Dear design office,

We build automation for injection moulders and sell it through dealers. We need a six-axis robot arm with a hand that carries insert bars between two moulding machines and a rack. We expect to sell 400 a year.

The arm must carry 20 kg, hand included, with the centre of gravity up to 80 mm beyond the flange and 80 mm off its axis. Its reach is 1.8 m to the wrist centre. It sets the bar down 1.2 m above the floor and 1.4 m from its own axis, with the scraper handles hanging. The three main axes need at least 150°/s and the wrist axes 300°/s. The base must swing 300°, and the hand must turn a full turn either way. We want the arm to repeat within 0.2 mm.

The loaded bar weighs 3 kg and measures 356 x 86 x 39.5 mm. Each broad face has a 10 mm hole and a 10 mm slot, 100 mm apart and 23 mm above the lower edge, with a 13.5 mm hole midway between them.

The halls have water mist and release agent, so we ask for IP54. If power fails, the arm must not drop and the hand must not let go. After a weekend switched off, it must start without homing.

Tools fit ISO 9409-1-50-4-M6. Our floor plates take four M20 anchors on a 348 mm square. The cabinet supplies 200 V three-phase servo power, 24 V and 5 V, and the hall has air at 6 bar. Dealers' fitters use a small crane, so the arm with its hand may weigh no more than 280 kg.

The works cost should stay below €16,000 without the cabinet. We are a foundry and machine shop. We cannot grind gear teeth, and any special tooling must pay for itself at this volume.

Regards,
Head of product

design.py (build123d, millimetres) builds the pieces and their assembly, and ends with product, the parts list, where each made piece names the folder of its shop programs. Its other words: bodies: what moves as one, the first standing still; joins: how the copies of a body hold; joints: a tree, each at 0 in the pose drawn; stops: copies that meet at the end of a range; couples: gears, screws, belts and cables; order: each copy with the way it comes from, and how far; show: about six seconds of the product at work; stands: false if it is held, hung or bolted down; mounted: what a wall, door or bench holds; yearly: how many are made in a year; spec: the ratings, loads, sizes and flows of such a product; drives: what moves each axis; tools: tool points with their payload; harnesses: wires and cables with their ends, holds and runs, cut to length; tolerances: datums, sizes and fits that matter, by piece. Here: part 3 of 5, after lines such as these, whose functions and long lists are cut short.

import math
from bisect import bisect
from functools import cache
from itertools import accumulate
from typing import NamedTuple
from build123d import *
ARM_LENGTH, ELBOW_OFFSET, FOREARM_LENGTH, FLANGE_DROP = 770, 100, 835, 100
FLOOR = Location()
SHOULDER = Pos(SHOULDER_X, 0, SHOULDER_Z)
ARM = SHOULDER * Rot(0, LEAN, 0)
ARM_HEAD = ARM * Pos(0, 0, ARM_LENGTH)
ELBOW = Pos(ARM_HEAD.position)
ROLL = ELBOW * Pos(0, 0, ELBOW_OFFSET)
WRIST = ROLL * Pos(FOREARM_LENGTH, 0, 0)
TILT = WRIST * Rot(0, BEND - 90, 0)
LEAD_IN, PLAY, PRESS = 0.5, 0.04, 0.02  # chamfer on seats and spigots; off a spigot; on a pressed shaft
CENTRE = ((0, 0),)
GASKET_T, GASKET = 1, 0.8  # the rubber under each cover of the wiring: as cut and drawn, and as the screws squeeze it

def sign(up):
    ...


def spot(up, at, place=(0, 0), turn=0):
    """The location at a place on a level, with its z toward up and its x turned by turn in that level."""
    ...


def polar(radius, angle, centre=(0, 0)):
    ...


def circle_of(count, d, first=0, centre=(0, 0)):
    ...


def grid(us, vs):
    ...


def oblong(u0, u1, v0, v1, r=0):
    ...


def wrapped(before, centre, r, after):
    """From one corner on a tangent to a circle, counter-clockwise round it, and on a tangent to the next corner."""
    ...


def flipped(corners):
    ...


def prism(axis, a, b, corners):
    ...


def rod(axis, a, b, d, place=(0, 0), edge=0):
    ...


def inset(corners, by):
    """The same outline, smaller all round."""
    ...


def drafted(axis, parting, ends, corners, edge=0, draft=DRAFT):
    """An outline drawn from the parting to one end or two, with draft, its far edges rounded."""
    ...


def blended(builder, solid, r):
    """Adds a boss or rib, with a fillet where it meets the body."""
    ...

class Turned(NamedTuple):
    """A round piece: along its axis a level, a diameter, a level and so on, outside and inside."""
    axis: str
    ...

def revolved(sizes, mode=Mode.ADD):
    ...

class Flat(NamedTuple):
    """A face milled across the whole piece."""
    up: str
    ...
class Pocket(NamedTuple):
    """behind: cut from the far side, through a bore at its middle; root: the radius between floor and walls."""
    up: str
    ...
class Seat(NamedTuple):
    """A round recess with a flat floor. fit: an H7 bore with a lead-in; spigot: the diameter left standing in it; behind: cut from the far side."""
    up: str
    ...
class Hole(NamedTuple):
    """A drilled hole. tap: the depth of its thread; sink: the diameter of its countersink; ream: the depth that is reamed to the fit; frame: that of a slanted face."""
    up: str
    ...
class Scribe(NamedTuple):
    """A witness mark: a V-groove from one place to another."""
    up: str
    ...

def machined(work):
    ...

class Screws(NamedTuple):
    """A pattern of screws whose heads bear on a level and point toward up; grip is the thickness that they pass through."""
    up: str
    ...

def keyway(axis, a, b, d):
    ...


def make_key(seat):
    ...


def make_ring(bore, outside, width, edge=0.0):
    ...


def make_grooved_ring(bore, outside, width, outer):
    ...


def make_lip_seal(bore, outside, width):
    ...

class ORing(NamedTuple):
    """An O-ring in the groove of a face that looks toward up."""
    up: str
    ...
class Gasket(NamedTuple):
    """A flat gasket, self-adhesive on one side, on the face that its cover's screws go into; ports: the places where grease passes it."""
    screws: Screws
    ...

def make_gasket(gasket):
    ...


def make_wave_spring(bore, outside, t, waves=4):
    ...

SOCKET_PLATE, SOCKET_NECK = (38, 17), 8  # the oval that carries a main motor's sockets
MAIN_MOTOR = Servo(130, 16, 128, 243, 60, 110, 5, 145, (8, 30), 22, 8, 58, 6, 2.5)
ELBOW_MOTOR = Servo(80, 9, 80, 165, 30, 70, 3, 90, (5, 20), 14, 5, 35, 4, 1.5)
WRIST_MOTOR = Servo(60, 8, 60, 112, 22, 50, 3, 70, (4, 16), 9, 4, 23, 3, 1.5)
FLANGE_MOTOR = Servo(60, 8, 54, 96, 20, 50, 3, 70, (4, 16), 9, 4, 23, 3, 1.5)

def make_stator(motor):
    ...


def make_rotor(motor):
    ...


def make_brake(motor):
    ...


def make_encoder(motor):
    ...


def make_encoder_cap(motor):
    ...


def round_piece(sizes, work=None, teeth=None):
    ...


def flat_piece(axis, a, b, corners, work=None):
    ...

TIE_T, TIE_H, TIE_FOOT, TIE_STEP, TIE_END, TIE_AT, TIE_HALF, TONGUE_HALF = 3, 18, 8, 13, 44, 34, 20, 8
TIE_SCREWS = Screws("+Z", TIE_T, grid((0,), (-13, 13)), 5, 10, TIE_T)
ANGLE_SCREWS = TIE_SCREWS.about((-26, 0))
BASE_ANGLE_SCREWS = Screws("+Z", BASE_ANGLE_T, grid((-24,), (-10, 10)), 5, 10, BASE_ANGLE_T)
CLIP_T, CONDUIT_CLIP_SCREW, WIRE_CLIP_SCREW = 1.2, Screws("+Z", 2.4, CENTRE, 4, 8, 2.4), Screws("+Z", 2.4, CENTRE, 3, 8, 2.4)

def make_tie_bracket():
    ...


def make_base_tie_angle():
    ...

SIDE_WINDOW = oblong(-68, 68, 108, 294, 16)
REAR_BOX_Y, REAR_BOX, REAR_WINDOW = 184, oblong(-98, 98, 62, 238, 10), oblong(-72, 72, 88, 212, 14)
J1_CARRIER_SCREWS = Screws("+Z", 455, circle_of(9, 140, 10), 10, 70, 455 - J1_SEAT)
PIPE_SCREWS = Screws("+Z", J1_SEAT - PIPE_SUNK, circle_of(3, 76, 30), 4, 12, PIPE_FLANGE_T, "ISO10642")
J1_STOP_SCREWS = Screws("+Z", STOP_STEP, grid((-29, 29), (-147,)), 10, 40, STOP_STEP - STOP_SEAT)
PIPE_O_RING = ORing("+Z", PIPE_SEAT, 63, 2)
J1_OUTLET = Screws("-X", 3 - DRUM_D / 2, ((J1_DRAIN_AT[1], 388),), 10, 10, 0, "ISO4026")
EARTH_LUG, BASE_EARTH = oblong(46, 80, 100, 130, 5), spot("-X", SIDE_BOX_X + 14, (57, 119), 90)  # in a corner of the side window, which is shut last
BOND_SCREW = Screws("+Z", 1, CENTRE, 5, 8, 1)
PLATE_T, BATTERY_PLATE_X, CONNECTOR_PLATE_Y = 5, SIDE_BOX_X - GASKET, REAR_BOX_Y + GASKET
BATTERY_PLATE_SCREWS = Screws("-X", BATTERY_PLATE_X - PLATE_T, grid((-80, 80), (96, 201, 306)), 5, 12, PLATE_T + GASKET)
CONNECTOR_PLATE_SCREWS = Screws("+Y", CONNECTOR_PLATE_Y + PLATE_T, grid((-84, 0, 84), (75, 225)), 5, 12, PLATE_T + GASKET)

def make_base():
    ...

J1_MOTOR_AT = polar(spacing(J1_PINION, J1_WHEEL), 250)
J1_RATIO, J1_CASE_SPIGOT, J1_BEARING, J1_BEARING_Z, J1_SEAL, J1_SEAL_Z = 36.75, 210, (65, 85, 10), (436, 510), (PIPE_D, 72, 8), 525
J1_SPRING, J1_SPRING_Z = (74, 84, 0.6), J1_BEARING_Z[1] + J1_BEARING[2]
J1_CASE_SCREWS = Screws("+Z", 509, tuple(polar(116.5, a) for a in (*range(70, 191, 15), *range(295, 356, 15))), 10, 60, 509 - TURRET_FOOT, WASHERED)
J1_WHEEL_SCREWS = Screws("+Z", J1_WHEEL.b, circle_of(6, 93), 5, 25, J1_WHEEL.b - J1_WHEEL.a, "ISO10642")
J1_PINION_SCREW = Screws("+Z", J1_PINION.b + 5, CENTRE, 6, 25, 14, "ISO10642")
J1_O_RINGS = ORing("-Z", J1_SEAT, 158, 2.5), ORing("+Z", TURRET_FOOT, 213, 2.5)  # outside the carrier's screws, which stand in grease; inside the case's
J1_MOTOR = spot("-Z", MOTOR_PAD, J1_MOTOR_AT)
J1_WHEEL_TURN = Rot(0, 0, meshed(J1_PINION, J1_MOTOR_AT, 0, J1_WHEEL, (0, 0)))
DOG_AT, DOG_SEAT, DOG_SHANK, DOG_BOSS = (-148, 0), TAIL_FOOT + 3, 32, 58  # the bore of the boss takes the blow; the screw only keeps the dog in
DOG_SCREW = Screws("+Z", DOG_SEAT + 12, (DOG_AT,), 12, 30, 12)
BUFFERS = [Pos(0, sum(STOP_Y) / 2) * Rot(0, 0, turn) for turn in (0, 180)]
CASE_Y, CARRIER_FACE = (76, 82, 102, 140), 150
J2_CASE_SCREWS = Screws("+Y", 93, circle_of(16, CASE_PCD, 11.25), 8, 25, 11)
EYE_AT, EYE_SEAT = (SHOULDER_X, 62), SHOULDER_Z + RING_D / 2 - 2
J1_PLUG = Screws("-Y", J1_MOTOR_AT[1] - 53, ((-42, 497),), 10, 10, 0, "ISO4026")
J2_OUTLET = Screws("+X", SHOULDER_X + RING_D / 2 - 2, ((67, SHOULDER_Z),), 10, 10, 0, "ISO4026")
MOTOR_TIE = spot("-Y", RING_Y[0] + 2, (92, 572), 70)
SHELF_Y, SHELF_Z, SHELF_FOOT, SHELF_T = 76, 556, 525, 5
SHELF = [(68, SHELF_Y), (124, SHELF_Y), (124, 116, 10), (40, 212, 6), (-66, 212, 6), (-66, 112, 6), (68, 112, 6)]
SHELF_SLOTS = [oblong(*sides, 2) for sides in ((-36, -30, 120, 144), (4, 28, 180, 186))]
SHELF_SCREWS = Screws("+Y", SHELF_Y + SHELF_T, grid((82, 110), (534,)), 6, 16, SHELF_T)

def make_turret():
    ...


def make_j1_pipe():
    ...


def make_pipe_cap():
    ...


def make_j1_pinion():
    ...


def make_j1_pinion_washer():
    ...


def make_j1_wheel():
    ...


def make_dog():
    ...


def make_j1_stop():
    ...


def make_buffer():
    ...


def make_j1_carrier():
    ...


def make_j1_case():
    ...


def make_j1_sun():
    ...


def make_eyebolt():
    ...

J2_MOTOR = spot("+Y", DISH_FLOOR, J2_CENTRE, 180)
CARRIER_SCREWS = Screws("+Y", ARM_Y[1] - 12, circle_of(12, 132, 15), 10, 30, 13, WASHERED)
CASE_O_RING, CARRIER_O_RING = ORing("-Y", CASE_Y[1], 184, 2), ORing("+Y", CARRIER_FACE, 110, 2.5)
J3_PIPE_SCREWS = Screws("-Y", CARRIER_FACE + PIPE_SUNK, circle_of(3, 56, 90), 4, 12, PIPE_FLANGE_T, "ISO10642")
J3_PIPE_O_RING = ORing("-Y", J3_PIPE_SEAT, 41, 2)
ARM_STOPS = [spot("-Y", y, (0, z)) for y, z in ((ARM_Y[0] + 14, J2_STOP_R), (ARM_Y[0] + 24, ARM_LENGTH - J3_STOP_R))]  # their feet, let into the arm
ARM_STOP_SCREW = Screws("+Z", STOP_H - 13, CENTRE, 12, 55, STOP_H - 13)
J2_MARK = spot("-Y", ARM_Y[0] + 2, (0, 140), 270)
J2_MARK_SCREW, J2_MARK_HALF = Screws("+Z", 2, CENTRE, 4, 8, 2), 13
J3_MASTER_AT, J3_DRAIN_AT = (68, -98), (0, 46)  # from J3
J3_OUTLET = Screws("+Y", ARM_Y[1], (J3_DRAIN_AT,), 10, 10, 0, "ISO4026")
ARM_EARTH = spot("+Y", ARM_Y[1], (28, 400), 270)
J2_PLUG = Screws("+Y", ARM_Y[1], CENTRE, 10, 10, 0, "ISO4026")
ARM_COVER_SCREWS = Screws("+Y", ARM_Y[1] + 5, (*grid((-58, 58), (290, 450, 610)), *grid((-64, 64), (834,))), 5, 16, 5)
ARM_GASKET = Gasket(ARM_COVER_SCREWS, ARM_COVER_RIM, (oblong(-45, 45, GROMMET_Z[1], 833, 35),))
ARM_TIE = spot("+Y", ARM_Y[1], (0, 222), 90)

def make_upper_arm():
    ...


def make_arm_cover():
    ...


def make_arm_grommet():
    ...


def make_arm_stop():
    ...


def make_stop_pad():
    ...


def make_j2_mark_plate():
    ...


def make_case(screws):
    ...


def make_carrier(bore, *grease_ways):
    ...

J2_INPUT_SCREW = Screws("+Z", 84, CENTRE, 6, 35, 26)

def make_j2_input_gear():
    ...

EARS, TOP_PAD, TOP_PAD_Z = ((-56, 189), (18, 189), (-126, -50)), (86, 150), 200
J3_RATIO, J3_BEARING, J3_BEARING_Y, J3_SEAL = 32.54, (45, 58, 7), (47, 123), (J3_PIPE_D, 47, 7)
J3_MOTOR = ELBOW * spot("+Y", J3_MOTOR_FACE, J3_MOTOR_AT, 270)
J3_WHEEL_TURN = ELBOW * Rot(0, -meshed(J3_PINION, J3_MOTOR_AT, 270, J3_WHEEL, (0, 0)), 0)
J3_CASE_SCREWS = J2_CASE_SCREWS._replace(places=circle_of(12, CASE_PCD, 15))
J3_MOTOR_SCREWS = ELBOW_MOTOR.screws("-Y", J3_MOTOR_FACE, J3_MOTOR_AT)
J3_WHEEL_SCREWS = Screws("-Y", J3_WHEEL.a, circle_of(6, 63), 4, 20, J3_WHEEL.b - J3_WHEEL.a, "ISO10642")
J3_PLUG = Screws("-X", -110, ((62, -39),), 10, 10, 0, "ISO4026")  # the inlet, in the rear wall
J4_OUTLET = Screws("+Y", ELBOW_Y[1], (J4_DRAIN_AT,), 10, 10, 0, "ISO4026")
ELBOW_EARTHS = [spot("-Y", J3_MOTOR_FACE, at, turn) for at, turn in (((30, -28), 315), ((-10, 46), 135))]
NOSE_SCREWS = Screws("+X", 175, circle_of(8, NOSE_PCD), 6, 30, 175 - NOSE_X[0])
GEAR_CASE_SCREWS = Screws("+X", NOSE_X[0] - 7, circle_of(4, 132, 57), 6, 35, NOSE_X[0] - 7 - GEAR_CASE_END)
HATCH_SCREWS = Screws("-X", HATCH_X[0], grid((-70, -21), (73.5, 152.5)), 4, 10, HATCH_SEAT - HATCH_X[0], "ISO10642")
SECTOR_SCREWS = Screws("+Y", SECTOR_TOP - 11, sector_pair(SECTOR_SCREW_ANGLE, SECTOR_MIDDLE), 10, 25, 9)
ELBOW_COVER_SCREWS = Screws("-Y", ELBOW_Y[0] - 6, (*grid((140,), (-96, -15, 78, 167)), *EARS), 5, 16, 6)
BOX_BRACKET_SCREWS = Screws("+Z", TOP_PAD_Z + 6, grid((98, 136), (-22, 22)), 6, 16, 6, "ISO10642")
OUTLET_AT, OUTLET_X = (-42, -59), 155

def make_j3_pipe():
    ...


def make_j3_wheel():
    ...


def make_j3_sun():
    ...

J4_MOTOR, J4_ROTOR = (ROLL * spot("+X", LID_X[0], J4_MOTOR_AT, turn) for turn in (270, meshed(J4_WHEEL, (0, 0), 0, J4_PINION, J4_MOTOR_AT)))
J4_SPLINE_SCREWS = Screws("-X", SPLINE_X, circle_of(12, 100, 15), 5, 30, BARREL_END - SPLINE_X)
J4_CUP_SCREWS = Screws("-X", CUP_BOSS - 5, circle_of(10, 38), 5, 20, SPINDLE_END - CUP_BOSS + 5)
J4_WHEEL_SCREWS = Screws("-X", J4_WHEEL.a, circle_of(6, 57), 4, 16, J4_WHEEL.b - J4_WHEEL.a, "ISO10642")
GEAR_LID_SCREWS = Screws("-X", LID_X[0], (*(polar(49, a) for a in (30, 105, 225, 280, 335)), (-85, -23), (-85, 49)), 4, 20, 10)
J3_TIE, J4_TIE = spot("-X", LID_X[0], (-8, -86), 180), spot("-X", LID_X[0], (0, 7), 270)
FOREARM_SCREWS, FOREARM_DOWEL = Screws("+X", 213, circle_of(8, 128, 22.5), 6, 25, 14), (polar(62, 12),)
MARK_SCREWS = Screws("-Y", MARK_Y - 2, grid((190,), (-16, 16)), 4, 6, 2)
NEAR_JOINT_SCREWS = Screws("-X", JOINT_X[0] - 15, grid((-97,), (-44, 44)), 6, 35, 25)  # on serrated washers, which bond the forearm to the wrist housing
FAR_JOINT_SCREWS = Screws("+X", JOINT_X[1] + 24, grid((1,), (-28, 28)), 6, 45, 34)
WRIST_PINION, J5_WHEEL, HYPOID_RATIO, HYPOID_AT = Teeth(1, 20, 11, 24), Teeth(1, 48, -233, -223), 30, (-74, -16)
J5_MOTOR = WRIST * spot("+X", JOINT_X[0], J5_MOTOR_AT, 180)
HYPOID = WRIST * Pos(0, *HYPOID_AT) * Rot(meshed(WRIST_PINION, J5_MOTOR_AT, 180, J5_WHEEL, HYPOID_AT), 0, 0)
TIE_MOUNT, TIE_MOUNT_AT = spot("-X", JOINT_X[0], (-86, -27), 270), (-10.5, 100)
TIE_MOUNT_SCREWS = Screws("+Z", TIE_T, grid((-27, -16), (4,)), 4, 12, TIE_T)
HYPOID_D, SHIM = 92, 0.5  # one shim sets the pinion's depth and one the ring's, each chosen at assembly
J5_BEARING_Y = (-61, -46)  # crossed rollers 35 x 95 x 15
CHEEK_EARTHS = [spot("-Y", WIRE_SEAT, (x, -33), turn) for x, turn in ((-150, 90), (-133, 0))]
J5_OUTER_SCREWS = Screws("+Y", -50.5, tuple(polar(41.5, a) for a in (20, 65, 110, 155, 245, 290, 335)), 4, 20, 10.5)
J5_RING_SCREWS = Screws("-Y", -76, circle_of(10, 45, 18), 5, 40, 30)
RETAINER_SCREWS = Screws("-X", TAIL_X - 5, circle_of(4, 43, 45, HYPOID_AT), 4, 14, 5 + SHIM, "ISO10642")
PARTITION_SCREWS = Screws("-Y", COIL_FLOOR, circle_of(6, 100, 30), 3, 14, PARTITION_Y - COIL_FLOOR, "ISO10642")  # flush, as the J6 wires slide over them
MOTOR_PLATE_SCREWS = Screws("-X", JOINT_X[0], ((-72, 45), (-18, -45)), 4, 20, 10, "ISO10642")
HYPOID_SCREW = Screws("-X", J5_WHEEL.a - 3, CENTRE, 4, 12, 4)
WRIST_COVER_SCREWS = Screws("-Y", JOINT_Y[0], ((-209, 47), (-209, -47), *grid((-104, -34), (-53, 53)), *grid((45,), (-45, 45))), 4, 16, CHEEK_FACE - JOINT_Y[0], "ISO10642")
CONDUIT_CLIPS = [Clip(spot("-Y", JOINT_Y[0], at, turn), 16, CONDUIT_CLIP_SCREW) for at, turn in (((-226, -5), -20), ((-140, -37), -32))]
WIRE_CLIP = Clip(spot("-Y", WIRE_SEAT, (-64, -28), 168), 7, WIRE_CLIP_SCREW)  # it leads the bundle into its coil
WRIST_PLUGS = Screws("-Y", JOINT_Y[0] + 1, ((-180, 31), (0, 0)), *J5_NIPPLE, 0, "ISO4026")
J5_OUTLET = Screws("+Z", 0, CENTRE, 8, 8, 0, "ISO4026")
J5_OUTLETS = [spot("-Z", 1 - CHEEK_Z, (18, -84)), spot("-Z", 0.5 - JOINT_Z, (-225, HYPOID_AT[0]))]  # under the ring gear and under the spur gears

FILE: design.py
def make_ring_shim():
    a, b = J5_BEARING_Y[0] - SHIM, J5_BEARING_Y[0]
    return round_piece(Turned("Y", (a, 60, b), (a, 35.1, b), 0), {"screw holes": J5_RING_SCREWS.holes()})


def make_j5_inner_ring():
    a, b = J5_BEARING_Y
    return round_piece(Turned("Y", (a, 62, a + 4, 68, b - 4, 62, b), (a, 35, b)), {"screw holes": J5_RING_SCREWS.holes()})


def make_j5_outer_ring():
    a, b = J5_BEARING_Y
    return round_piece(Turned("Y", (a, 95 - PLAY / 2, b), (a, 62.1, a + 3.95, 68.1, b - 3.95, 62.1, b)), {"screw holes": J5_OUTER_SCREWS.holes(5)})


# ---------------------------------------------------------------- tilting body and J6 drive: origin at the wrist centre, the flange toward -z
BODY, BODY_ROOM, BODY_Z, BODY_FLOOR, CAP_TOP = oblong(-55, 55, -42, 42, 13), oblong(-49, 49, -36, 36, 27), (-45, 42), -31, 97
J6_RATIO, UNIT_FLANGE, UNIT_FACE, UNIT_BORE = 51, -62, -74, 46.1  # size 17 hat unit, 50:1: its flexspline is held and its circular spline turns
J6_MOTOR = TILT * spot("-Z", BODY_FLOOR)
J6_MOTOR_SCREWS = FLANGE_MOTOR.screws("+Z", BODY_FLOOR)
J6_UNIT_SCREWS = Screws("-Z", UNIT_FLANGE, circle_of(12, 74), 3, 25, BODY_Z[0] - UNIT_FLANGE)
CAP_SCREWS = Screws("+Z", CAP_TOP - 14, grid((-45, 45), (-32, 32)), 4, 50, CAP_TOP - 14 - BODY_Z[1])

FLANGE_SCREWS = Screws("-Z", UNIT_FACE - 19, circle_of(8, 54, 22.5), 3, 25, 19)
TOOL_SCREWS = Screws("-Z", -FLANGE_DROP - 32, circle_of(4, 50, 45), 6, 40, 32)  # ISO 9409-1-50-4-M6
TOOL_DOWEL = ((25, 0),)
J6_O_RING = ORing("+Z", BODY_Z[0], 53, 1.5)
J6_PLUG, J6_PORTS = Screws("+Z", 0, CENTRE, 6, 6, 0, "ISO4026"), (("-X", -53, (-9.5, -38)), ("+Y", 40, (9.5, -38)))  # grease inlet and outlet
BODY_EARTH = spot("+Z", BODY_FLOOR, (-40, 9.5), 270)
BODY_EARTH_THREAD = BOND_SCREW.at_spot(BODY_EARTH, "+Z").tapped()
J6_PORT_HOLES = [J6_PLUG.at_spot(spot(up, at, place), up).port(abs(at) - 18, 2) for up, at, place in J6_PORTS]
CAP_GASKET = Gasket(CAP_SCREWS, inset(BODY, 0.8), (BODY_ROOM,))
STAY_X = 53
STAY_SCREWS = Screws("+X", STAY_X + 3, grid((-7, 7), (-38,)), 4, 10, 3)
WRIST_BODY_WORK = {
    "cap face": [Flat("+Z", BODY_Z[1]), CAP_SCREWS.tapped()],
    "motor face": Pocket("+Z", BODY_FLOOR + 8, BODY_FLOOR, oblong(-33, 33, -32, 32, 10.5)),
    "earth seat": Pocket("+Z", BODY_FLOOR + 8, BODY_FLOOR, oblong(-46, -20, -19.5, 19.5, 10.5)),
    "reducer face": [Flat("-Z", BODY_Z[0]), Seat("-Z", BODY_Z[0], BODY_FLOOR + 1, FLANGE_MOTOR.pilot, fit=True), J6_UNIT_SCREWS.tapped(), Hole("-Z", BODY_Z[0], 20, 4, J6_MOTOR_SCREWS.places, tap=18)],
    "trunnion": [Flat("-Y", -50), Seat("-Y", -50, J5_BEARING_Y[1], 72, spigot=35 - PLAY, fit=True), Seat("-Y", -50, -33, 24), J5_RING_SCREWS.tapped(12)],
    "stay seat": [Pocket("+X", 57, STAY_X, oblong(-14, 14, -55, -30, 4.5)), STAY_SCREWS.tapped()],
    "witness marks": [Scribe("+X", 55, (-34, 0), (-16, 0)), Scribe("-Z", BODY_Z[0], (-42, 0), (-57, 0))],  # of J5 and of J6
}
CAP_WORK = {"joint face": Flat("-Z", BODY_Z[1] + GASKET), "screw holes": CAP_SCREWS.spotfaced(15)}
TOOL_FLANGE = Turned("Z", (-FLANGE_DROP, 63 - PLAY / 2, UNIT_FACE, UNIT_BORE - PLAY, UNIT_FACE + 3))
TOOL_FLANGE_WORK = {"pilot": Seat("-Z", -FLANGE_DROP, 6 - FLANGE_DROP, 31.5, fit=True), "screw holes": [*FLANGE_SCREWS.holes(FLANGE_DROP + FLANGE_SCREWS.at), TOOL_SCREWS.tapped()],
                    "dowel hole": Hole("-Z", -FLANGE_DROP, 9, 6, TOOL_DOWEL, ream=7), "witness mark": Scribe("-Z", -FLANGE_DROP, (-24, 0), (-34, 0))}


@cache
def wrist_body_body():
    """The outside as cast; the mould parts at z = 0."""
    with BuildPart() as body:
        add(drafted("Z", 0, (BODY_Z[0] - 2, BODY_Z[1] + 2), BODY, 2))
        add(rod("Y", -56, -38, 56) & drafted("Z", 0, (-30, 30), oblong(-40, 40, -52.5, 0)))
    return body.part


@cache
def wrist_body_room():
    return drafted("Z", BODY_Z[1] + 8, (BODY_FLOOR + 2,), BODY_ROOM, 3, 0.5)


def make_wrist_body():
    with BuildPart() as body:
        add(wrist_body_body())
        add(wrist_body_room(), mode=Mode.SUBTRACT)
        machined({**WRIST_BODY_WORK, "earth thread": BODY_EARTH_THREAD, "grease ports": J6_PORT_HOLES})
    return body.part


@cache
def wrist_cap_body():
    return drafted("Z", BODY_Z[1] - 2, (CAP_TOP,), oblong(-55, 55, -41.5, 41.5, 14), 11)


def wrist_cap_room():
    return drafted("Z", BODY_Z[1] - 3, (CAP_TOP - 5,), BODY_ROOM, 6, 1.5)


def make_wrist_cap():
    with BuildPart() as cap:
        add(wrist_cap_body())
        add(wrist_cap_room(), mode=Mode.SUBTRACT)
        machined(CAP_WORK)
    return cap.part


def make_tool_flange():
    return round_piece(TOOL_FLANGE, TOOL_FLANGE_WORK)


def make_circular_spline():  # with the bearing's inner ring
    return round_piece(Turned("Z", (UNIT_FACE, 66, UNIT_FLANGE - 0.5, 60, -57, 65, -51, 60, -47.5), (UNIT_FACE, UNIT_BORE, -47.5)), {"holes": FLANGE_SCREWS.tapped()})


def make_flexspline():
    top = BODY_Z[0]
    with BuildPart() as hat:  # with the bearing's outer ring
        revolved(Turned("Z", (UNIT_FLANGE, 80, top, 50 - PLAY, top + 2), (UNIT_FLANGE, 60.1, -57.05, 65.1, -50.95, 60.1, top - 2, 43, top + 2)))
        revolved(Turned("Z", (UNIT_FACE + 4, UNIT_BORE - 0.1, UNIT_FLANGE + 2, 44.4, top - 1), (UNIT_FACE + 4, 43, top - 1), 0))
        machined({"holes": [*J6_UNIT_SCREWS.holes(), J6_O_RING.groove()]})
    return hat.part


def make_wave_generator():
    with BuildPart() as cam:
        revolved(Turned("Z", (FLANGE_MOTOR.shoulder, 18, 30, 42.8, 38), (FLANGE_MOTOR.shoulder, FLANGE_MOTOR.shaft, WRIST_PINION.b, 14, 38)))
        keyway("Z", FLANGE_MOTOR.shoulder, WRIST_PINION.b, FLANGE_MOTOR.shaft)
    return cam.part


# ---------------------------------------------------------------- valve box: origin under the middle of its floor
BOX_X = 229
BOX = ELBOW * Pos(BOX_X, 0, TOP_PAD_Z + 6)
BOX_HALF, BOX_H, BOX_WALL, BOX_FLOOR, BOX_RIM, LID_H = (76, 55), 108, 5, 10, oblong(-88, 88, -60, 60, 8), 50
BOX_BRACKET = oblong(82, 320, -52, 52, 6)
GLAND_Z, GLAND_X, VALVE_Y = 33, 73, -14
VENT = Hole("-Z", 0, 16, 8, ((52, 14),))  # lets the valve's exhaust out through floor and bracket
BRACKET_VENT = VENT._replace(top=TOP_PAD_Z, places=tuple((BOX_X + x, y) for x, y in VENT.places))
BOX_SCREWS = Screws("-Z", -6, grid((-42, 42), (-38, 38)), 5, 12, 6)
BOX_LID_SCREWS = Screws("+Z", BOX_H + 9, grid((-81, 81), (-50, 50)), 4, 16, 9)
BOX_ROOM = oblong(-68, 68, -50, 50, 8)
BOX_GASKET = Gasket(BOX_LID_SCREWS, BOX_RIM, (BOX_ROOM,))
VALVE_SCREWS = Screws("+Z", BOX_FLOOR + 26, grid((-18, 18), (VALVE_Y,)), 3, 30, 26)
BOARD, BOARD_T, BOARD_HOLES, BOARD_AT, STANDOFF_H = (56, 36), 1.6, grid((-24, 24), (-14, 14)), (0, 24), 8
BOARD_SCREWS = Screws("+Z", BOX_FLOOR + STANDOFF_H + BOARD_T, BOARD_HOLES, 3, 16, STANDOFF_H + BOARD_T).about(BOARD_AT)
BOX_WORK = {
    "lid face": [Flat("+Z", BOX_H), BOX_LID_SCREWS.tapped(14)],
    "floor": Pocket("+Z", BOX_FLOOR + 6, BOX_FLOOR, oblong(-62, 62, -45, 45, 10.5)),
    "foot": [Flat("-Z", 0), BOX_SCREWS.tapped(14), Hole("-Z", 0, 16, 3, VALVE_SCREWS.places + BOARD_SCREWS.places, tap=14)],
    "vent": VENT,
    "gland holes": [f for up in ("+X", "-X") for f in (Seat(up, 78 * sign(up), GLAND_X * sign(up), 32, ((0, GLAND_Z),)), Hole(up, GLAND_X * sign(up), 12, 20, ((0, GLAND_Z),), tap=9))],
}
BOX_LID_WORK = {"joint face": Flat("-Z", BOX_H + GASKET), "screw holes": BOX_LID_SCREWS.holes(5)}


def box_outline(less):
    return oblong(less - BOX_HALF[0], BOX_HALF[0] - less, less - BOX_HALF[1], BOX_HALF[1] - less, 9)


@cache
def valve_box_body():
    with BuildPart() as body:
        add(drafted("Z", BOX_H + 2, (-2,), box_outline(0), 3))
        blended(body, drafted("Z", BOX_H + 2, (BOX_H - 12,), BOX_RIM, 2, 2), 2)
    return body.part


def valve_box_room():
    return drafted("Z", BOX_H + 3, (BOX_FLOOR + 2,), BOX_ROOM, 3)


@cache
def box_lid_body():
    with BuildPart() as body:
        add(drafted("Z", BOX_H - 2, (BOX_H + LID_H,), box_outline(4), 4, 2))
        blended(body, drafted("Z", BOX_H - 2, (BOX_H + 12,), BOX_RIM, 2, 2), 2)
    return body.part


def box_lid_room():
    return drafted("Z", BOX_H - 3, (BOX_H + LID_H - BOX_WALL,), box_outline(4 + BOX_WALL), 3, 2)


def make_valve_box():
    with BuildPart() as box:
        add(valve_box_body())
        add(valve_box_room(), mode=Mode.SUBTRACT)
        machined(BOX_WORK)
    return box.part


def make_box_lid():
    with BuildPart() as lid:
        add(box_lid_body())
        add(box_lid_room(), mode=Mode.SUBTRACT)
        machined(BOX_LID_WORK)
    return lid.part


def make_box_bracket():
    return flat_piece("Z", TOP_PAD_Z, TOP_PAD_Z + 6, BOX_BRACKET, {"screw holes": [*BOX_BRACKET_SCREWS.holes(), *BOX_SCREWS._replace(at=TOP_PAD_Z).about((BOX_X, 0)).holes()], "vent": BRACKET_VENT})


@cache
def make_gland():
    with BuildPart() as gland:  # M20 x 1.5
        revolved(Turned("Z", (-8, 20, 0, 24, 26), edge=1))
        for a, b in ((0, 5), (9, 22)):
            with BuildSketch(Plane.XY.offset(a)):
                RegularPolygon(13.5, 6, major_radius=False)
            extrude(amount=b - a)
        add(rod("Z", -8, 26, 16), mode=Mode.SUBTRACT)
    return gland.part


# ---------------------------------------------------------------- hand and insert bar, in the tilting body's frame
UNION_Z, HAND_Z, HAND_X = (-141, -109), (-160, -150), 20
UNION_PORTS = Pos(-50, -14, -113) * Rot(0, 25, 0)  # they point up, and hold the conduit over the manifold's sweep
HAND = TILT * Pos(HAND_X, 0, 0)
HAND_SIDES = (HAND, HAND * Rot(0, 0, 180))  # the rear side lies like the front one, turned round
HAND_PLATE = oblong(-52, 122, -48, 48, 8)
SLIDE_X, SLIDE_W, SLIDE_Y, SLIDE_FOOT, TABLE_FOOT = 42, 50, (-48, 42), -212, -222
RAIL_Y, STROKE, SPARE_STROKE = (-14, 26), 18, 2  # the stronger rear slide closes on its own end and is the datum; the front one has stroke to spare, and presses the bar on it
BAR_HALF, BAR_Z, BAR_T, BLADE_T = 178, (-318, -232), 19, 1.5
SCRAPER_X = (-153, -51, 51, 153)
FINGER_T, FINGER_Y, FINGER_HEEL, FINGER_STEM, FINGER_FOOT, PIN_Z = 5, -BAR_T - BLADE_T / 2, 24, (2, 58), (-70, 66, -307, -283), -295
HAND_SCREWS, HAND_DOWEL = Screws("-Z", HAND_Z[0] + 5.5, circle_of(4, 50), 5, 12, 4.5), (polar(33, 157.5),)  # between the tool screws
LOCATORS, LOCATOR_D, LOCATOR_SHANK = grid((-50, 50), (PIN_Z,)), 10, 8  # two pins in the rear finger, for a hole and a slot in the bar
SLIDE_SCREWS = Screws("-Z", SLIDE_FOOT + 6, grid((SLIDE_X - 16, SLIDE_X + 16), (-42, 36)), 5, 55, HAND_Z[0] - SLIDE_FOOT - 6)
FINGER_SCREWS = Screws("-Z", TABLE_FOOT - FINGER_T, grid((SLIDE_X - 14, SLIDE_X + 6), (12,)), 5, 12, FINGER_T, "ISO10642")
PIN_SCREW = Screws("-Y", FINGER_Y - FINGER_T, ((0, PIN_Z),), 6, 12, FINGER_T)
MANIFOLD_SCREWS = Screws("+Z", -128, grid((80, 112), (0,)), 4, 30, 22)
STAY_UNION_SCREWS = STAY_SCREWS._replace(places=grid((-7, 7), (-120,)))
STAY = oblong(-13, 13, -128, -31, 4)
BAR_SCREWS = Screws("-Y", FINGER_Y + 7, ((-155, -292), (-122, -278), (-80, -250)), 6, 25, BAR_T - 7 + BLADE_T)
BAR = [(-BAR_HALF, BAR_Z[0], 2), (BAR_HALF, BAR_Z[0], 2), (BAR_HALF, BAR_Z[1] - 12, 3), (BAR_HALF - 14, BAR_Z[1], 3), (14 - BAR_HALF, BAR_Z[1], 3), (-BAR_HALF, BAR_Z[1] - 12, 3)]
BAR_WORK = {
    "notches": [Pocket("-Y", FINGER_Y, 0, oblong(x - 11, x + 11, -335, -285, 9)) for x in (-102, 102)],
    "locating holes": [Hole("-Y", FINGER_Y, BAR_T + 0.5, 20, grid((-140, 140), (-252,))), Hole("-Y", FINGER_Y, BAR_T + 0.5, 13.5, PIN_SCREW.places)],
    "corner holes": Hole("-Y", FINGER_Y, 8, 5, grid((-167, 167), (-246,))),
    "hole and slot": [Hole("-Y", FINGER_Y, 13, LOCATOR_D, LOCATORS[:1], sink=LOCATOR_D + 2),
                      Pocket("-Y", FINGER_Y, FINGER_Y + 13, oblong(LOCATORS[1][0] - 7, LOCATORS[1][0] + 7, PIN_Z - LOCATOR_D / 2, PIN_Z + LOCATOR_D / 2, LOCATOR_D / 2))],
    "screw holes": [*BAR_SCREWS.holes(7), Hole("-Y", FINGER_Y, BAR_T + 4, 6, tuple(flipped(BAR_SCREWS.places)), tap=BAR_T + 2)],
}
HAND_PLATE_WORK = {
    "pilot": Seat("+Z", HAND_Z[1], HAND_Z[1] - 4, 31.5, fit=True),
    "slide threads": SLIDE_SCREWS._replace(places=tuple((HAND_X + side * x, side * y) for side in (1, -1) for x, y in SLIDE_SCREWS.places)).tapped(12),
    "manifold threads": MANIFOLD_SCREWS.tapped(12),
    "union holes": [*HAND_SCREWS.holes(5.5), Hole("-Z", HAND_Z[0], 12, 6, HAND_DOWEL, ream=11)],
}
GRIP_PIN = Turned("Y", (0, 12, 12), edge=1)
GRIP_PIN_THREAD = Hole("-Y", 0, 16, 6, tap=14)
LOCATING_PIN = Turned("Y", (-FINGER_T, LOCATOR_SHANK + 2 * PRESS, 0, LOCATOR_D - PLAY, 11), edge=0.8)
LOCATOR_HOLES = Hole("+Y", FINGER_Y, FINGER_T + 3, LOCATOR_SHANK, LOCATORS, ream=FINGER_T + 1)


def make_hand_plate():
    return flat_piece("Z", *HAND_Z, HAND_PLATE, HAND_PLATE_WORK)


def make_stay():
    return flat_piece("X", STAY_X, STAY_X + 3, STAY, {"screw holes": STAY_SCREWS.holes() + STAY_UNION_SCREWS.holes()})


def finger_outline(top):
    (a, b), (left, right, low, high) = FINGER_STEM, FINGER_FOOT
    return [(left, low, 3), (right, low, 3), (right, high, 3), (b, high, 3), (b, top), (a, top), (a, high, 3), (left, high, 3)]


def bent_finger(pin_holes):
    y, z, t = FINGER_Y, TABLE_FOOT, FINGER_T
    with BuildPart() as finger:
        add(prism("X", *FINGER_FOOT[:2], [(FINGER_HEEL, z), (y - t, z, 2 * t), (y - t, BAR_Z[0]), (y, BAR_Z[0]), (y, z - t, t), (FINGER_HEEL, z - t)]))
        add(prism("Y", -40, 40, finger_outline(z)), mode=Mode.INTERSECT)
        machined({"screw holes": FINGER_SCREWS.holes(), "pin holes": pin_holes})
    return finger.part


def make_finger():
    return bent_finger(PIN_SCREW.holes())


def make_datum_finger():
    return bent_finger(LOCATOR_HOLES)


@cache
def make_locating_pin():
    return round_piece(LOCATING_PIN)


def make_grip_pin():
    return round_piece(GRIP_PIN, {"thread": GRIP_PIN_THREAD})


@cache
def make_bar_half():
    return flat_piece("Y", FINGER_Y, -BLADE_T / 2, BAR, BAR_WORK)


@cache
def make_scraper_blade():
    return flat_piece("Y", -BLADE_T / 2, BLADE_T / 2, oblong(-17, 17, -328, -300, 2))


@cache
def make_scraper_handle():
    rows = [(-328, 17.5, 6), (-342, 15.5, 7), (-362, 12, 8), (-390, 14.5, 9), (-420, 17, 9), (-442, 15.5, 8), (-453, 11, 6), (-458, 4, 3)]  # height, half width, half thickness
    with BuildPart() as handle:
        for z, a, b in rows:
            with BuildSketch(Plane.XY.offset(z)):
                Ellipse(a, b)
        loft()
        add(rod("Y", -12, 12, 7, (0, -444)), mode=Mode.SUBTRACT)
    return handle.part


def make_union_rotor():
    a, b = UNION_Z
    with BuildPart() as rotor:
        revolved(Turned("Z", (HAND_Z[1] - 3, 31.5 - PLAY, HAND_Z[1], 80, a - 0.1, 66, b + 0.1, 76, -FLANGE_DROP, 31.5 - PLAY, 4 - FLANGE_DROP)))
        add([rod("Y", -48, -35, 8, (x, -145.5), 1) for x in (-6, 6)])  # push-in fittings
        machined({"holes": [*TOOL_SCREWS.holes(21), HAND_SCREWS.tapped(), Hole("+Z", -FLANGE_DROP, 8, 6.02, TOOL_DOWEL), Hole("-Z", HAND_Z[1], 6, 6.02, HAND_DOWEL)]})
    return rotor.part


def make_union_stator():
    a, b = UNION_Z
    with BuildPart() as stator:
        revolved(Turned("Z", (a, 84, b), edge=1))
        add(prism("X", 35, STAY_X, oblong(-13, 13, -128, -112, 2)))
        add([UNION_PORTS * rod("X", 0, 22, 10, (y, 0), 1) for y in (-6, 6)])  # push-in fittings
        add(rod("Z", a, b, 66.1), mode=Mode.SUBTRACT)
        machined({"holes": STAY_UNION_SCREWS.tapped()})
    return stator.part


def make_manifold():
    with BuildPart() as manifold:
        add(prism("Z", HAND_Z[1], MANIFOLD_SCREWS.at, oblong(74, 118, -30, 30, 3)))
        add([rod("Y", -44, -30, 10, (x, -139), 1) for x in (88, 104)])  # push-in fittings
        for y in (-21, -7, 7, 21):  # elbows, which lead the slides' hoses down inside the conduit's loop
            add([rod("X", 118, 133, 10, (y, -139), 1), rod("Z", -150, -139, 8, (127.5, y), 1)])
        machined({"holes": MANIFOLD_SCREWS.holes()})
    return manifold.part


def slide_rail(play):
    return [(SLIDE_X + side * (x + play), z) for side, run in ((1, 1), (-1, -1)) for x, z in ((8, SLIDE_FOOT - 1), (8, SLIDE_FOOT + 4 - play), (14, SLIDE_FOOT + 4 - play), (14, SLIDE_FOOT + 12 + play))[::run]]


def make_slide_body(spare):
    with BuildPart() as body:
        add(prism("Y", *SLIDE_Y, oblong(SLIDE_X - SLIDE_W / 2, SLIDE_X + SLIDE_W / 2, SLIDE_FOOT, HAND_Z[0], 3)))
        add([rod("Y", SLIDE_Y[0] - 10, SLIDE_Y[0], 10, (SLIDE_X + x, -192), 1) for x in (-8, 8)])  # push-in fittings
        add(prism("Y", RAIL_Y[0] - STROKE, RAIL_Y[1] + spare, slide_rail(0.05)), mode=Mode.SUBTRACT)
        machined({"holes": SLIDE_SCREWS.holes(6)})
    return body.part


@cache
def make_slide_table():
    with BuildPart() as table:
        add(prism("Y", -22, 30, oblong(SLIDE_X - 23, SLIDE_X + 23, TABLE_FOOT, SLIDE_FOOT - 0.5, 1)))
        add(prism("Y", *RAIL_Y, slide_rail(0)))
        machined({"holes": FINGER_SCREWS.tapped()})
    return table.part


# ---------------------------------------------------------------- plates, sockets and batteries on the base
BATTERY_PLATE, BATTERY_Z, BATTERY_HALF = oblong(-90, 90, 86, 316, 6), 240, 38
BATTERY_WINDOW = oblong(-BATTERY_HALF - 0.5, BATTERY_HALF + 0.5, BATTERY_Z - BATTERY_HALF - 0.5, BATTERY_Z + BATTERY_HALF + 0.5, 6)
BATTERY = spot("-X", BATTERY_PLATE_X - PLATE_T, (0, BATTERY_Z))
BATTERY_SCREWS = Screws("+Z", 3, grid((-44, 44), (-44, 44)), 4, 8, 3)
CELL_PLACES, CELL_FLOOR = grid((-17.5, 17.5), (-17.5, 17.5)), -59
CELL_H = 61.5  # IEC LR20 at its longest, which leaves 0.5 under the cap; the cap's spring contacts take that up
CONNECTOR_PLATE, SOCKET_PLACES, AIR_INLET_AT = oblong(-93, 93, 67, 233, 6), ((-42, 150), (42, 150)), (0, 196)
SOCKET_WINDOWS = [oblong(x - 18, x + 18, z - 41, z + 41, 3) for x, z in SOCKET_PLACES]  # size 16B bulkhead housing
SOCKETS = [spot("+Y", CONNECTOR_PLATE_Y + PLATE_T, at) for at in SOCKET_PLACES]
SOCKET_SCREWS = Screws("+Z", 4, grid((-16, 16), (-51.5, 51.5)), 4, 8, 4)
BASE_TIE = spot("-Y", CONNECTOR_PLATE_Y, (0, 124), 90)
EARTH_SCREW = Screws("-Y", CONNECTOR_PLATE_Y - 1, ((0, 164),), 5, 6, 1)
BATTERY_GASKET, CONNECTOR_GASKET = Gasket(BATTERY_PLATE_SCREWS, BATTERY_PLATE, (SIDE_WINDOW,)), Gasket(CONNECTOR_PLATE_SCREWS, CONNECTOR_PLATE, (REAR_WINDOW,))
BATTERY_PLATE_THREADS = [BATTERY_SCREWS.at_spot(BATTERY, "-X").tapped()]
CONNECTOR_PLATE_THREADS = [*(SOCKET_SCREWS.at_spot(s, "+Y").tapped(7) for s in SOCKETS), BASE_ANGLE_SCREWS.at_spot(BASE_TIE, "-Y").tapped(), EARTH_SCREW.tapped(), Hole("+Y", CONNECTOR_PLATE_Y + PLATE_T, 10, 6, (AIR_INLET_AT,), tap=8)]


def make_battery_plate():
    x = BATTERY_PLATE_X - PLATE_T
    return flat_piece("X", x, BATTERY_PLATE_X, BATTERY_PLATE, {"holes": [Pocket("-X", x, BATTERY_PLATE_X, BATTERY_WINDOW), *BATTERY_PLATE_SCREWS.holes(), *BATTERY_PLATE_THREADS]})


def make_connector_plate():
    y = CONNECTOR_PLATE_Y + PLATE_T
    return flat_piece("Y", CONNECTOR_PLATE_Y, y, CONNECTOR_PLATE, {"holes": [*(Pocket("+Y", y, CONNECTOR_PLATE_Y, w) for w in SOCKET_WINDOWS), *CONNECTOR_PLATE_SCREWS.holes(), *CONNECTOR_PLATE_THREADS]})


def make_battery_case():
    with BuildPart() as case:
        add(prism("Z", CELL_FLOOR - 3, 0, oblong(-BATTERY_HALF, BATTERY_HALF, -BATTERY_HALF, BATTERY_HALF, 7)))
        add(prism("Z", 0, 3, oblong(-50, 50, -50, 50, 5)))
        machined({"holes": [Seat("+Z", 3, CELL_FLOOR, 34.4, CELL_PLACES), *BATTERY_SCREWS.holes(), BATTERY_CAP_SCREW.tapped()]})
    return case.part


BATTERY_CAP_SCREW = Screws("+Z", 7, CENTRE, 4, 12, 4, "ISO10642")


def make_battery_cap():
    pole, recess, leaf = CELL_FLOOR + CELL_H, 4.5, 0.4
    with BuildPart() as cap:
        add(prism("Z", 3, 7, oblong(-BATTERY_HALF, BATTERY_HALF, -BATTERY_HALF, BATTERY_HALF, 7)))
        machined({"hole": BATTERY_CAP_SCREW.holes(), "recesses": Seat("-Z", 3, recess, 24, CELL_PLACES)})
        for x, y in CELL_PLACES:  # its contact tongues, as they lie pressed back by the cells
            add(prism("Y", y - 3, y + 3, [(x - 10, recess + leaf), (x - 3, pole), (x + 3, pole), (x + 3, pole + leaf), (x - 3, pole + leaf), (x - 9, recess + leaf)]))
    return cap.part


@cache
def make_cell():
    return round_piece(Turned("Z", (0, 34, CELL_H - 1.5, 9, CELL_H)))  # IEC LR20, with its contact


@cache
def make_socket():
    with BuildPart() as socket:
        add(prism("Z", 0, 4, oblong(-22, 22, -57, 57, 3)))
        add(prism("Z", 4, 28, oblong(-21, 21, -46, 46, 4)))
        add(prism("Z", -16, 0, oblong(-17, 17, -40, 40, 3)))
        add(prism("Z", 20, 28, oblong(-18, 18, -43, 43, 2)), mode=Mode.SUBTRACT)
        machined({"holes": [*SOCKET_SCREWS.holes(), Seat("+Z", 20, 14, 3, grid((-10.5, -3.5, 3.5, 10.5), range(-27, 28, 6)))]})
    return socket.part


def make_air_inlet():
    return round_piece(Turned("Z", (-14, 4.6, -5, 6, 0, 14, 6, 12, 20), (-14, 3, 20), 0.3))


def make_cable_shelf():
    y, z, t = SHELF_Y, SHELF_Z, SHELF_T
    with BuildPart() as shelf:
        add(prism("X", -80, 130, [(y, SHELF_FOOT), (y + t, SHELF_FOOT), (y + t, z - t, t), (220, z - t), (220, z), (y, z, 2 * t)]))
        add(prism("Z", SHELF_FOOT, z, SHELF), mode=Mode.INTERSECT)
        machined({"holes": [*(Pocket("+Z", z, z - t, slot) for slot in SHELF_SLOTS), *SHELF_SCREWS.holes()]})
    return shelf.part


# ---------------------------------------------------------------- fabric sleeves on the turret: middle of each section, half sizes across the bend and in it
SLEEVE_WALL = 2
CUFF = tuple(half + SLEEVE_WALL for half in SOCKET_PLATE)
J1_SLEEVE = [((36.5, J1_MOTOR_AT[1], 798), *CUFF), ((75, -105, 799), 43, 25), ((115, -105, 801), 40, 23), ((150, -98, 803), 31, 20), ((172, -74, 803), 25, 18), ((170, -42, 801), 22, 17), ((148, -17, 792), 21, 17), ((122, -3, 772), 20, 16)]
J2_SLEEVE = [((125, -190, 700), *CUFF), ((95, -191, 698), 43, 30), ((60, -194, 692), 39, 28), ((26, -201, 685), 28, 23), ((2, -205, 696), 23, 20), ((-6, -206, 718), 22, 19), ((4, -203, 741), 22, 19),
             ((30, -196, 751), 22, 20), ((68, -168, 750), 22, 21), ((92, -122, 734), 21, 20), ((100, -70, 716), 20, 18)]
DECK_SLEEVE_R = 15
DECK_CUFF = Plane(MOTOR_TIE * spot("-X", TIE_AT - 4.5, (0, TIE_H + DECK_SLEEVE_R)))  # the third sleeve lies on the tie bracket's tongue
DECK_SLEEVE = [(tuple(DECK_CUFF.origin), DECK_SLEEVE_R, DECK_SLEEVE_R), ((93, -6, 581), 15, 16), ((74, -15, 572), 16, 16), ((50, -19, 570), 17, 16), ((29, -15, 570), 16, 16)]


def cuff_plane(rows):
    if rows is DECK_SLEEVE:
        return DECK_CUFF
    return Plane(rows[0][0], *(((0, 0, 1), (1, 0, 0)) if rows is J1_SLEEVE else ((0, 1, 0), (-1, 0, 0))))


def make_sleeve(rows):
    path, cuff = Spline(*(row[0] for row in rows)), cuff_plane(rows)
    planes = [cuff, *(Plane(at, cuff.x_dir - (t := path.tangent_at(Vector(at))) * t.dot(cuff.x_dir), t) for at, _, _ in rows[1:])]
    tubes = [Solid.make_loft([Wire.make_ellipse(a - less, b - less, plane) for plane, (_, a, b) in zip(planes, rows)]) for less in (0, SLEEVE_WALL)]
    hems = [Face(outer.outer_wire(), [inner.outer_wire()]) for outer, inner in zip(*(tube.faces().filter_by(GeomType.PLANE) for tube in tubes))]
    with BuildPart() as sleeve:
        add(Solid(Shell([*hems, *(face for tube in tubes for face in tube.faces().filter_by(GeomType.BSPLINE))])))
        extrude(sleeve.faces().filter_by(cuff), SOCKET_NECK - 0.5, dir=-cuff.z_dir)
    return sleeve.part


@cache
def make_sleeve_tie():
    a, b = CUFF
    with BuildPart() as tie:
        with BuildSketch(Plane.XY.offset(-2)):
            Ellipse(a + 1.2, b + 1.2)
            with Locations((0, -b - 3)):
                Rectangle(7, 5)
            Ellipse(a, b, mode=Mode.SUBTRACT)
        extrude(amount=-5)
    return tie.part


def make_deck_sleeve_tie():
    band, a, b = wrapped((TONGUE_HALF, TIE_H - TIE_T), (0, TIE_H + DECK_SLEEVE_R), DECK_SLEEVE_R, (-TONGUE_HALF, TIE_H - TIE_T)), TIE_AT - 2.5, TIE_AT + 2.5
    with BuildPart() as tie:
        add(prism("X", a, b, inset(band, -1.2)))
        add(prism("X", a, b, band), mode=Mode.SUBTRACT)
    return tie.part


# ---------------------------------------------------------------- inside the valve box
def make_valve():
    y, top = VALVE_Y, VALVE_SCREWS.at
    with BuildPart() as valve:
        add(prism("Z", BOX_FLOOR, top, oblong(-24, 24, y - 13, y + 13, 2)))
        add(prism("Z", BOX_FLOOR + 1, top - 10, oblong(-54, 54, y - 8, y + 8, 2)))  # solenoids
        add(prism("Z", top, top + 14, oblong(-12, 12, y - 10, y + 10, 3)))  # elbow fittings
        machined({"holes": VALVE_SCREWS.holes()})
    return valve.part


def make_valve_board():
    return flat_piece("Z", 0, BOARD_T, oblong(-BOARD[0] / 2, BOARD[0] / 2, -BOARD[1] / 2, BOARD[1] / 2), {"holes": Hole("+Z", BOARD_T, 2, 3.2, BOARD_HOLES)})


@cache
def make_dowel(d, length):
    return round_piece(Turned("Z", (0, d, length), edge=d / 10))


GLANDS = [ELBOW * spot("+X", OUTLET_X, OUTLET_AT), *(BOX * spot(up, GLAND_X * sign(up), (0, GLAND_Z)) for up in ("-X", "+X"))]

# ---------------------------------------------------------------- screws, class 12.9, and grease plugs: pattern, then frame and body of each use
# Every screw but the earth, bonding and near joint screws and the battery cap's goes in with threadlocker, which also seals the threads that open into a gear room.
BONDS = {"base earth": (BASE_EARTH, "base"), "arm earth": (ARM * ARM_EARTH, "upper arm"), "elbow earth": (ELBOW * ELBOW_EARTHS[0], "elbow"), "earth from elbow": (ELBOW * ELBOW_EARTHS[1], "elbow"),
         "cheek earth": (WRIST * CHEEK_EARTHS[0], "forearm"), "earth from cheek": (WRIST * CHEEK_EARTHS[1], "forearm"), "body earth": (TILT * BODY_EARTH, "wrist")}  # one lug to a screw
FASTENERS = {
    "J1 pipe screw": (PIPE_SCREWS, FLOOR, "base"),
    "J1 carrier screw": (J1_CARRIER_SCREWS, FLOOR, "base"),
    "J1 stop screw": (J1_STOP_SCREWS, FLOOR, "base"),
    "Battery plate screw": (BATTERY_PLATE_SCREWS, FLOOR, "base"),
    "Battery case screw": (BATTERY_SCREWS, BATTERY, "base"),
    "Battery cap screw": (BATTERY_CAP_SCREW, BATTERY, "base"),
    "Connector plate screw": (CONNECTOR_PLATE_SCREWS, FLOOR, "base"),
    "Socket screw": (SOCKET_SCREWS, SOCKETS[0], "base", SOCKETS[1], "base"),
    "Earth screw": (EARTH_SCREW, FLOOR, "base"),
    "Bonding screw": (BOND_SCREW, *(use for bond in BONDS.values() for use in bond)),
    "Base angle screw": (BASE_ANGLE_SCREWS, BASE_TIE, "base"),
    "Angle screw": (ANGLE_SCREWS, ROLL * J4_TIE, "elbow"),
    "J1 wheel screw": (J1_WHEEL_SCREWS, J1_WHEEL_TURN, "J1 centre gear"),
    "J1 pinion screw": (J1_PINION_SCREW, J1_MOTOR, "J1 rotor"),
    "J1 case screw": (J1_CASE_SCREWS, FLOOR, "turret"),
    "Main motor screw": (MAIN_MOTOR.screws(), J1_MOTOR, "turret", J2_MOTOR, "turret"),
    "Dog screw": (DOG_SCREW, FLOOR, "turret"),
    "J1 grease plug": (J1_PLUG, FLOOR, "turret"),
    "J1 outlet plug": (J1_OUTLET, FLOOR, "base"),
    "Shelf screw": (SHELF_SCREWS, FLOOR, "turret"),
    "Bracket screw": (TIE_SCREWS, MOTOR_TIE, "turret", ARM * ARM_TIE, "upper arm", ROLL * J3_TIE, "elbow"),
    "J2 case screw": (J2_CASE_SCREWS, SHOULDER, "turret"),
    "J2 input screw": (J2_INPUT_SCREW, J2_MOTOR, "J2 rotor"),
    "Carrier screw": (CARRIER_SCREWS, ARM, "upper arm", ARM_HEAD, "upper arm"),
    "Arm stop screw": (ARM_STOP_SCREW, ARM * ARM_STOPS[0], "upper arm", ARM * ARM_STOPS[1], "upper arm"),
    "J2 mark screw": (J2_MARK_SCREW, ARM * J2_MARK, "upper arm"),
    "J2 grease plug": (J2_PLUG, ARM, "upper arm"),
    "J2 outlet plug": (J2_OUTLET, FLOOR, "turret"),
    "J3 pipe screw": (J3_PIPE_SCREWS, ARM_HEAD, "upper arm"),
    "Arm cover screw": (ARM_COVER_SCREWS, ARM, "upper arm"),
    "J3 wheel screw": (J3_WHEEL_SCREWS, J3_WHEEL_TURN, "J3 centre gear"),
    "J3 pinion screw": (ELBOW_MOTOR.retainer, J3_MOTOR, "J3 rotor"),

    "J3 case screw": (J3_CASE_SCREWS, ELBOW, "elbow"),
    "J3 motor screw": (J3_MOTOR_SCREWS, ELBOW, "elbow"),
    "J3 grease plug": (J3_PLUG, ELBOW, "elbow"),
    "J3 outlet plug": (J3_OUTLET, ARM_HEAD, "upper arm"),
    "J3 stop screw": (SECTOR_SCREWS, ELBOW, "elbow"),
    "Elbow cover screw": (ELBOW_COVER_SCREWS, ELBOW, "elbow"),
    "Hatch screw": (HATCH_SCREWS, ELBOW, "elbow"),
    "Small motor screw": (WRIST_MOTOR.screws(), J4_MOTOR, "elbow", J5_MOTOR, "forearm", J6_MOTOR, "wrist"),
    "Small shaft screw": (WRIST_MOTOR.retainer, J4_ROTOR, "J4 rotor", J5_MOTOR, "J5 rotor", J6_MOTOR, "J6 rotor"),
    "Gear lid screw": (GEAR_LID_SCREWS, ROLL, "elbow"),
    "J4 grease plug": (J4_OUTLET, ROLL, "elbow"),
    "Gear case screw": (GEAR_CASE_SCREWS, ROLL, "elbow"),
    "J4 spline screw": (J4_SPLINE_SCREWS, ROLL, "elbow"),
    "J4 cup screw": (J4_CUP_SCREWS, ROLL, "forearm"),
    "J4 wheel screw": (J4_WHEEL_SCREWS, ROLL, "J4 wave generator"),
    "Nose screw": (NOSE_SCREWS, ROLL, "elbow"),
    "Mark screw": (MARK_SCREWS, ROLL, "elbow"),
    "Forearm screw": (FOREARM_SCREWS, ROLL, "forearm"),
    "Near joint screw": (NEAR_JOINT_SCREWS, WRIST, "forearm"),
    "Far joint screw": (FAR_JOINT_SCREWS, WRIST, "forearm"),
    "Motor plate screw": (MOTOR_PLATE_SCREWS, WRIST, "forearm"),
    "Tie mount screw": (TIE_MOUNT_SCREWS, WRIST * TIE_MOUNT, "forearm"),
    "Retainer screw": (RETAINER_SCREWS, WRIST, "forearm"),
    "Hypoid screw": (HYPOID_SCREW, HYPOID, "J5 pinion shaft"),
    "J5 bearing screw": (J5_OUTER_SCREWS, WRIST, "forearm"),
    "Ring gear screw": (J5_RING_SCREWS, TILT, "wrist"),
    "Partition screw": (PARTITION_SCREWS, WRIST, "forearm"),
    "J5 outlet plug": (J5_OUTLET, WRIST * J5_OUTLETS[0], "forearm", WRIST * J5_OUTLETS[1], "forearm"),
    "Wrist cover screw": (WRIST_COVER_SCREWS, WRIST, "forearm"),
    "Conduit clip screw": (CONDUIT_CLIP_SCREW, WRIST * CONDUIT_CLIPS[0].where, "forearm", WRIST * CONDUIT_CLIPS[1].where, "forearm"),
    "Wire clip screw": (WIRE_CLIP_SCREW, WRIST * WIRE_CLIP.where, "forearm"),
    "Wrist plug": (WRIST_PLUGS, WRIST, "forearm"),
    "Cap screw": (CAP_SCREWS, TILT, "wrist"),
    "J6 unit screw": (J6_UNIT_SCREWS, TILT, "wrist"),
    "J6 grease plug": (J6_PLUG, TILT * spot(*J6_PORTS[0]), "wrist", TILT * spot(*J6_PORTS[1]), "wrist"),
    "Flange screw": (FLANGE_SCREWS, TILT, "flange"),
    "Box bracket screw": (BOX_BRACKET_SCREWS, ELBOW, "elbow"),
    "Box screw": (BOX_SCREWS, BOX, "elbow"),
    "Box lid screw": (BOX_LID_SCREWS, BOX, "elbow"),
    "Valve screw": (VALVE_SCREWS, BOX, "elbow"),
    "Board screw": (BOARD_SCREWS, BOX, "elbow"),
    "Tool screw": (TOOL_SCREWS, TILT, "flange"),
    "Stay screw": (STAY_SCREWS._replace(places=STAY_SCREWS.places + STAY_UNION_SCREWS.places), TILT, "wrist"),
    "Hand screw": (HAND_SCREWS, TILT, "flange"),
    "Manifold screw": (MANIFOLD_SCREWS, TILT, "flange"),
    "Slide screw": (SLIDE_SCREWS, HAND_SIDES[0], "flange", HAND_SIDES[1], "flange"),
    "Finger screw": (FINGER_SCREWS, HAND_SIDES[0], "front finger", HAND_SIDES[1], "rear finger"),
    "Bar screw": (BAR_SCREWS, HAND_SIDES[0], "flange", HAND_SIDES[1], "flange"),
    "Pin screw": (PIN_SCREW, HAND_SIDES[0], "front finger"),
}


def fasteners(name):
    return FASTENERS[name][0].fitted(*FASTENERS[name][1::2])


if __name__ == "__main__":
    assembly = Compound(children=[
        # base and J1
        FLOOR * make_base(),  # Base-1
        FLOOR * make_battery_plate(),  # Battery plate-1
        FLOOR * make_gasket(BATTERY_GASKET),  # Battery gasket-1
        BATTERY * make_battery_case(),  # Battery case-1
        BATTERY * make_battery_cap(),  # Battery cap-1
        *[BATTERY * Pos(*at, CELL_FLOOR) * make_cell() for at in CELL_PLACES],  # Cell
        FLOOR * make_connector_plate(),  # Connector plate-1
        FLOOR * make_gasket(CONNECTOR_GASKET),  # Connector gasket-1
        *[place * make_socket() for place in SOCKETS],  # Socket
        spot("+Y", CONNECTOR_PLATE_Y + PLATE_T, AIR_INLET_AT) * make_air_inlet(),  # Air inlet-1
        BASE_TIE * make_base_tie_angle(),  # Base tie angle-1
        *[place * make_ring(5.3, 10, 1) for place in (spot("-Y", CONNECTOR_PLATE_Y, EARTH_SCREW.places[0]), *(frame for frame, _ in BONDS.values()))],  # Earth washer
        FLOOR * make_j1_stop(),  # J1 stop-1
        *[place * make_buffer() for place in BUFFERS],  # Buffer
        FLOOR * make_j1_pipe(),  # J1 pipe-1
        FLOOR * make_j1_carrier(),  # J1 carrier-1
        FLOOR * make_j1_case(),  # J1 case-1
        J1_WHEEL_TURN * make_j1_sun(),  # J1 sun gear-1
        J1_WHEEL_TURN * make_j1_wheel(),  # J1 wheel-1
        *[place * make_grooved_ring(*J1_BEARING, outer=False) for place in (Pos(0, 0, z) for z in J1_BEARING_Z)],  # J1 gear bearing inner ring
        *[place * make_grooved_ring(*J1_BEARING, outer=True) for place in (Pos(0, 0, z) for z in J1_BEARING_Z)],  # J1 gear bearing outer ring
        Pos(0, 0, J1_SPRING_Z) * make_wave_spring(*J1_SPRING),  # J1 wave spring-1
        *PIPE_O_RING.fitted(FLOOR),  # J1 pipe O-ring
        *J1_O_RINGS[0].fitted(FLOOR),  # J1 carrier O-ring
        *J1_O_RINGS[1].fitted(FLOOR),  # J1 case O-ring
        Pos(0, 0, J1_SEAL_Z) * make_lip_seal(*J1_SEAL),  # J1 seal-1
        FLOOR * make_pipe_cap(),  # Pipe cap-1
        # turret and J2
        FLOOR * make_turret(),  # Turret-1
        Pos(*DOG_AT) * make_dog(),  # Dog-1
        Pos(*EYE_AT, EYE_SEAT) * make_eyebolt(),  # Eyebolt-1
        *[place * make_stator(MAIN_MOTOR) for place in (J1_MOTOR, J2_MOTOR)],  # Main motor stator
        *[place * make_rotor(MAIN_MOTOR) for place in (J1_MOTOR, J2_MOTOR)],  # Main motor rotor
        *[place * make_brake(MAIN_MOTOR) for place in (J1_MOTOR, J2_MOTOR)],  # Main motor brake
        *[place * make_encoder(MAIN_MOTOR) for place in (J1_MOTOR, J2_MOTOR)],  # Main motor encoder
        *[place * make_encoder_cap(MAIN_MOTOR) for place in (J1_MOTOR, J2_MOTOR)],  # Main motor encoder cap
        *[place * make_key(MAIN_MOTOR.key) for place in (J1_MOTOR, J2_MOTOR)],  # Main motor key
        *MAIN_MOTOR.o_ring.fitted(J1_MOTOR, J2_MOTOR),  # Main motor O-ring
        J1_MOTOR * make_j1_pinion(),  # J1 pinion-1
        J1_MOTOR * make_j1_pinion_washer(),  # J1 pinion washer-1
        SHOULDER * make_case(J2_CASE_SCREWS),  # J2 case-1
        ARM * make_carrier((40,)),  # J2 carrier-1
        J2_MOTOR * make_j2_input_gear(),  # J2 input gear-1
        *CASE_O_RING.fitted(SHOULDER, ELBOW),  # Case O-ring
        FLOOR * make_cable_shelf(),  # Cable shelf-1
        *[place * make_tie_bracket() for place in (MOTOR_TIE, ARM * ARM_TIE, ROLL * J3_TIE)],  # Tie bracket
        FLOOR * make_sleeve(J1_SLEEVE),  # J1 motor sleeve-1
        FLOOR * make_sleeve(J2_SLEEVE),  # J2 motor sleeve-1
        *[cuff_plane(rows).location * make_sleeve_tie() for rows in (J1_SLEEVE, J2_SLEEVE)],  # Sleeve tie
        FLOOR * make_sleeve(DECK_SLEEVE),  # Deck sleeve-1
        MOTOR_TIE * make_deck_sleeve_tie(),  # Deck sleeve tie-1
        # upper arm and J3
        ARM * make_upper_arm(),  # Upper arm-1
        ARM * make_arm_cover(),  # Arm cover-1
        ARM * make_gasket(ARM_GASKET),  # Arm gasket-1
        ARM * make_arm_grommet(),  # Arm grommet-1
        *[ARM * stop * make_arm_stop() for stop in ARM_STOPS],  # Arm stop
        *[ARM * stop * Rot(0, 0, turn) * make_stop_pad() for stop in ARM_STOPS for turn in (0, 180)],  # Stop pad
        ARM * J2_MARK * make_j2_mark_plate(),  # J2 mark plate-1
        ARM_HEAD * make_j3_pipe(),  # J3 pipe-1
        *J3_PIPE_O_RING.fitted(ARM_HEAD),  # J3 pipe O-ring
        *CARRIER_O_RING.fitted(ARM, ARM_HEAD),  # Carrier O-ring
        ARM_HEAD * make_carrier((J3_BEARING[1], 130, 52, 132, 38), Hole("+Y", CARRIER_FACE, 69, 8, (J3_DRAIN_AT,))),  # J3 carrier-1
        ELBOW * make_case(J3_CASE_SCREWS),  # J3 case-1
        J3_WHEEL_TURN * make_j3_sun(),  # J3 sun gear-1
        J3_WHEEL_TURN * make_j3_wheel(),  # J3 wheel-1
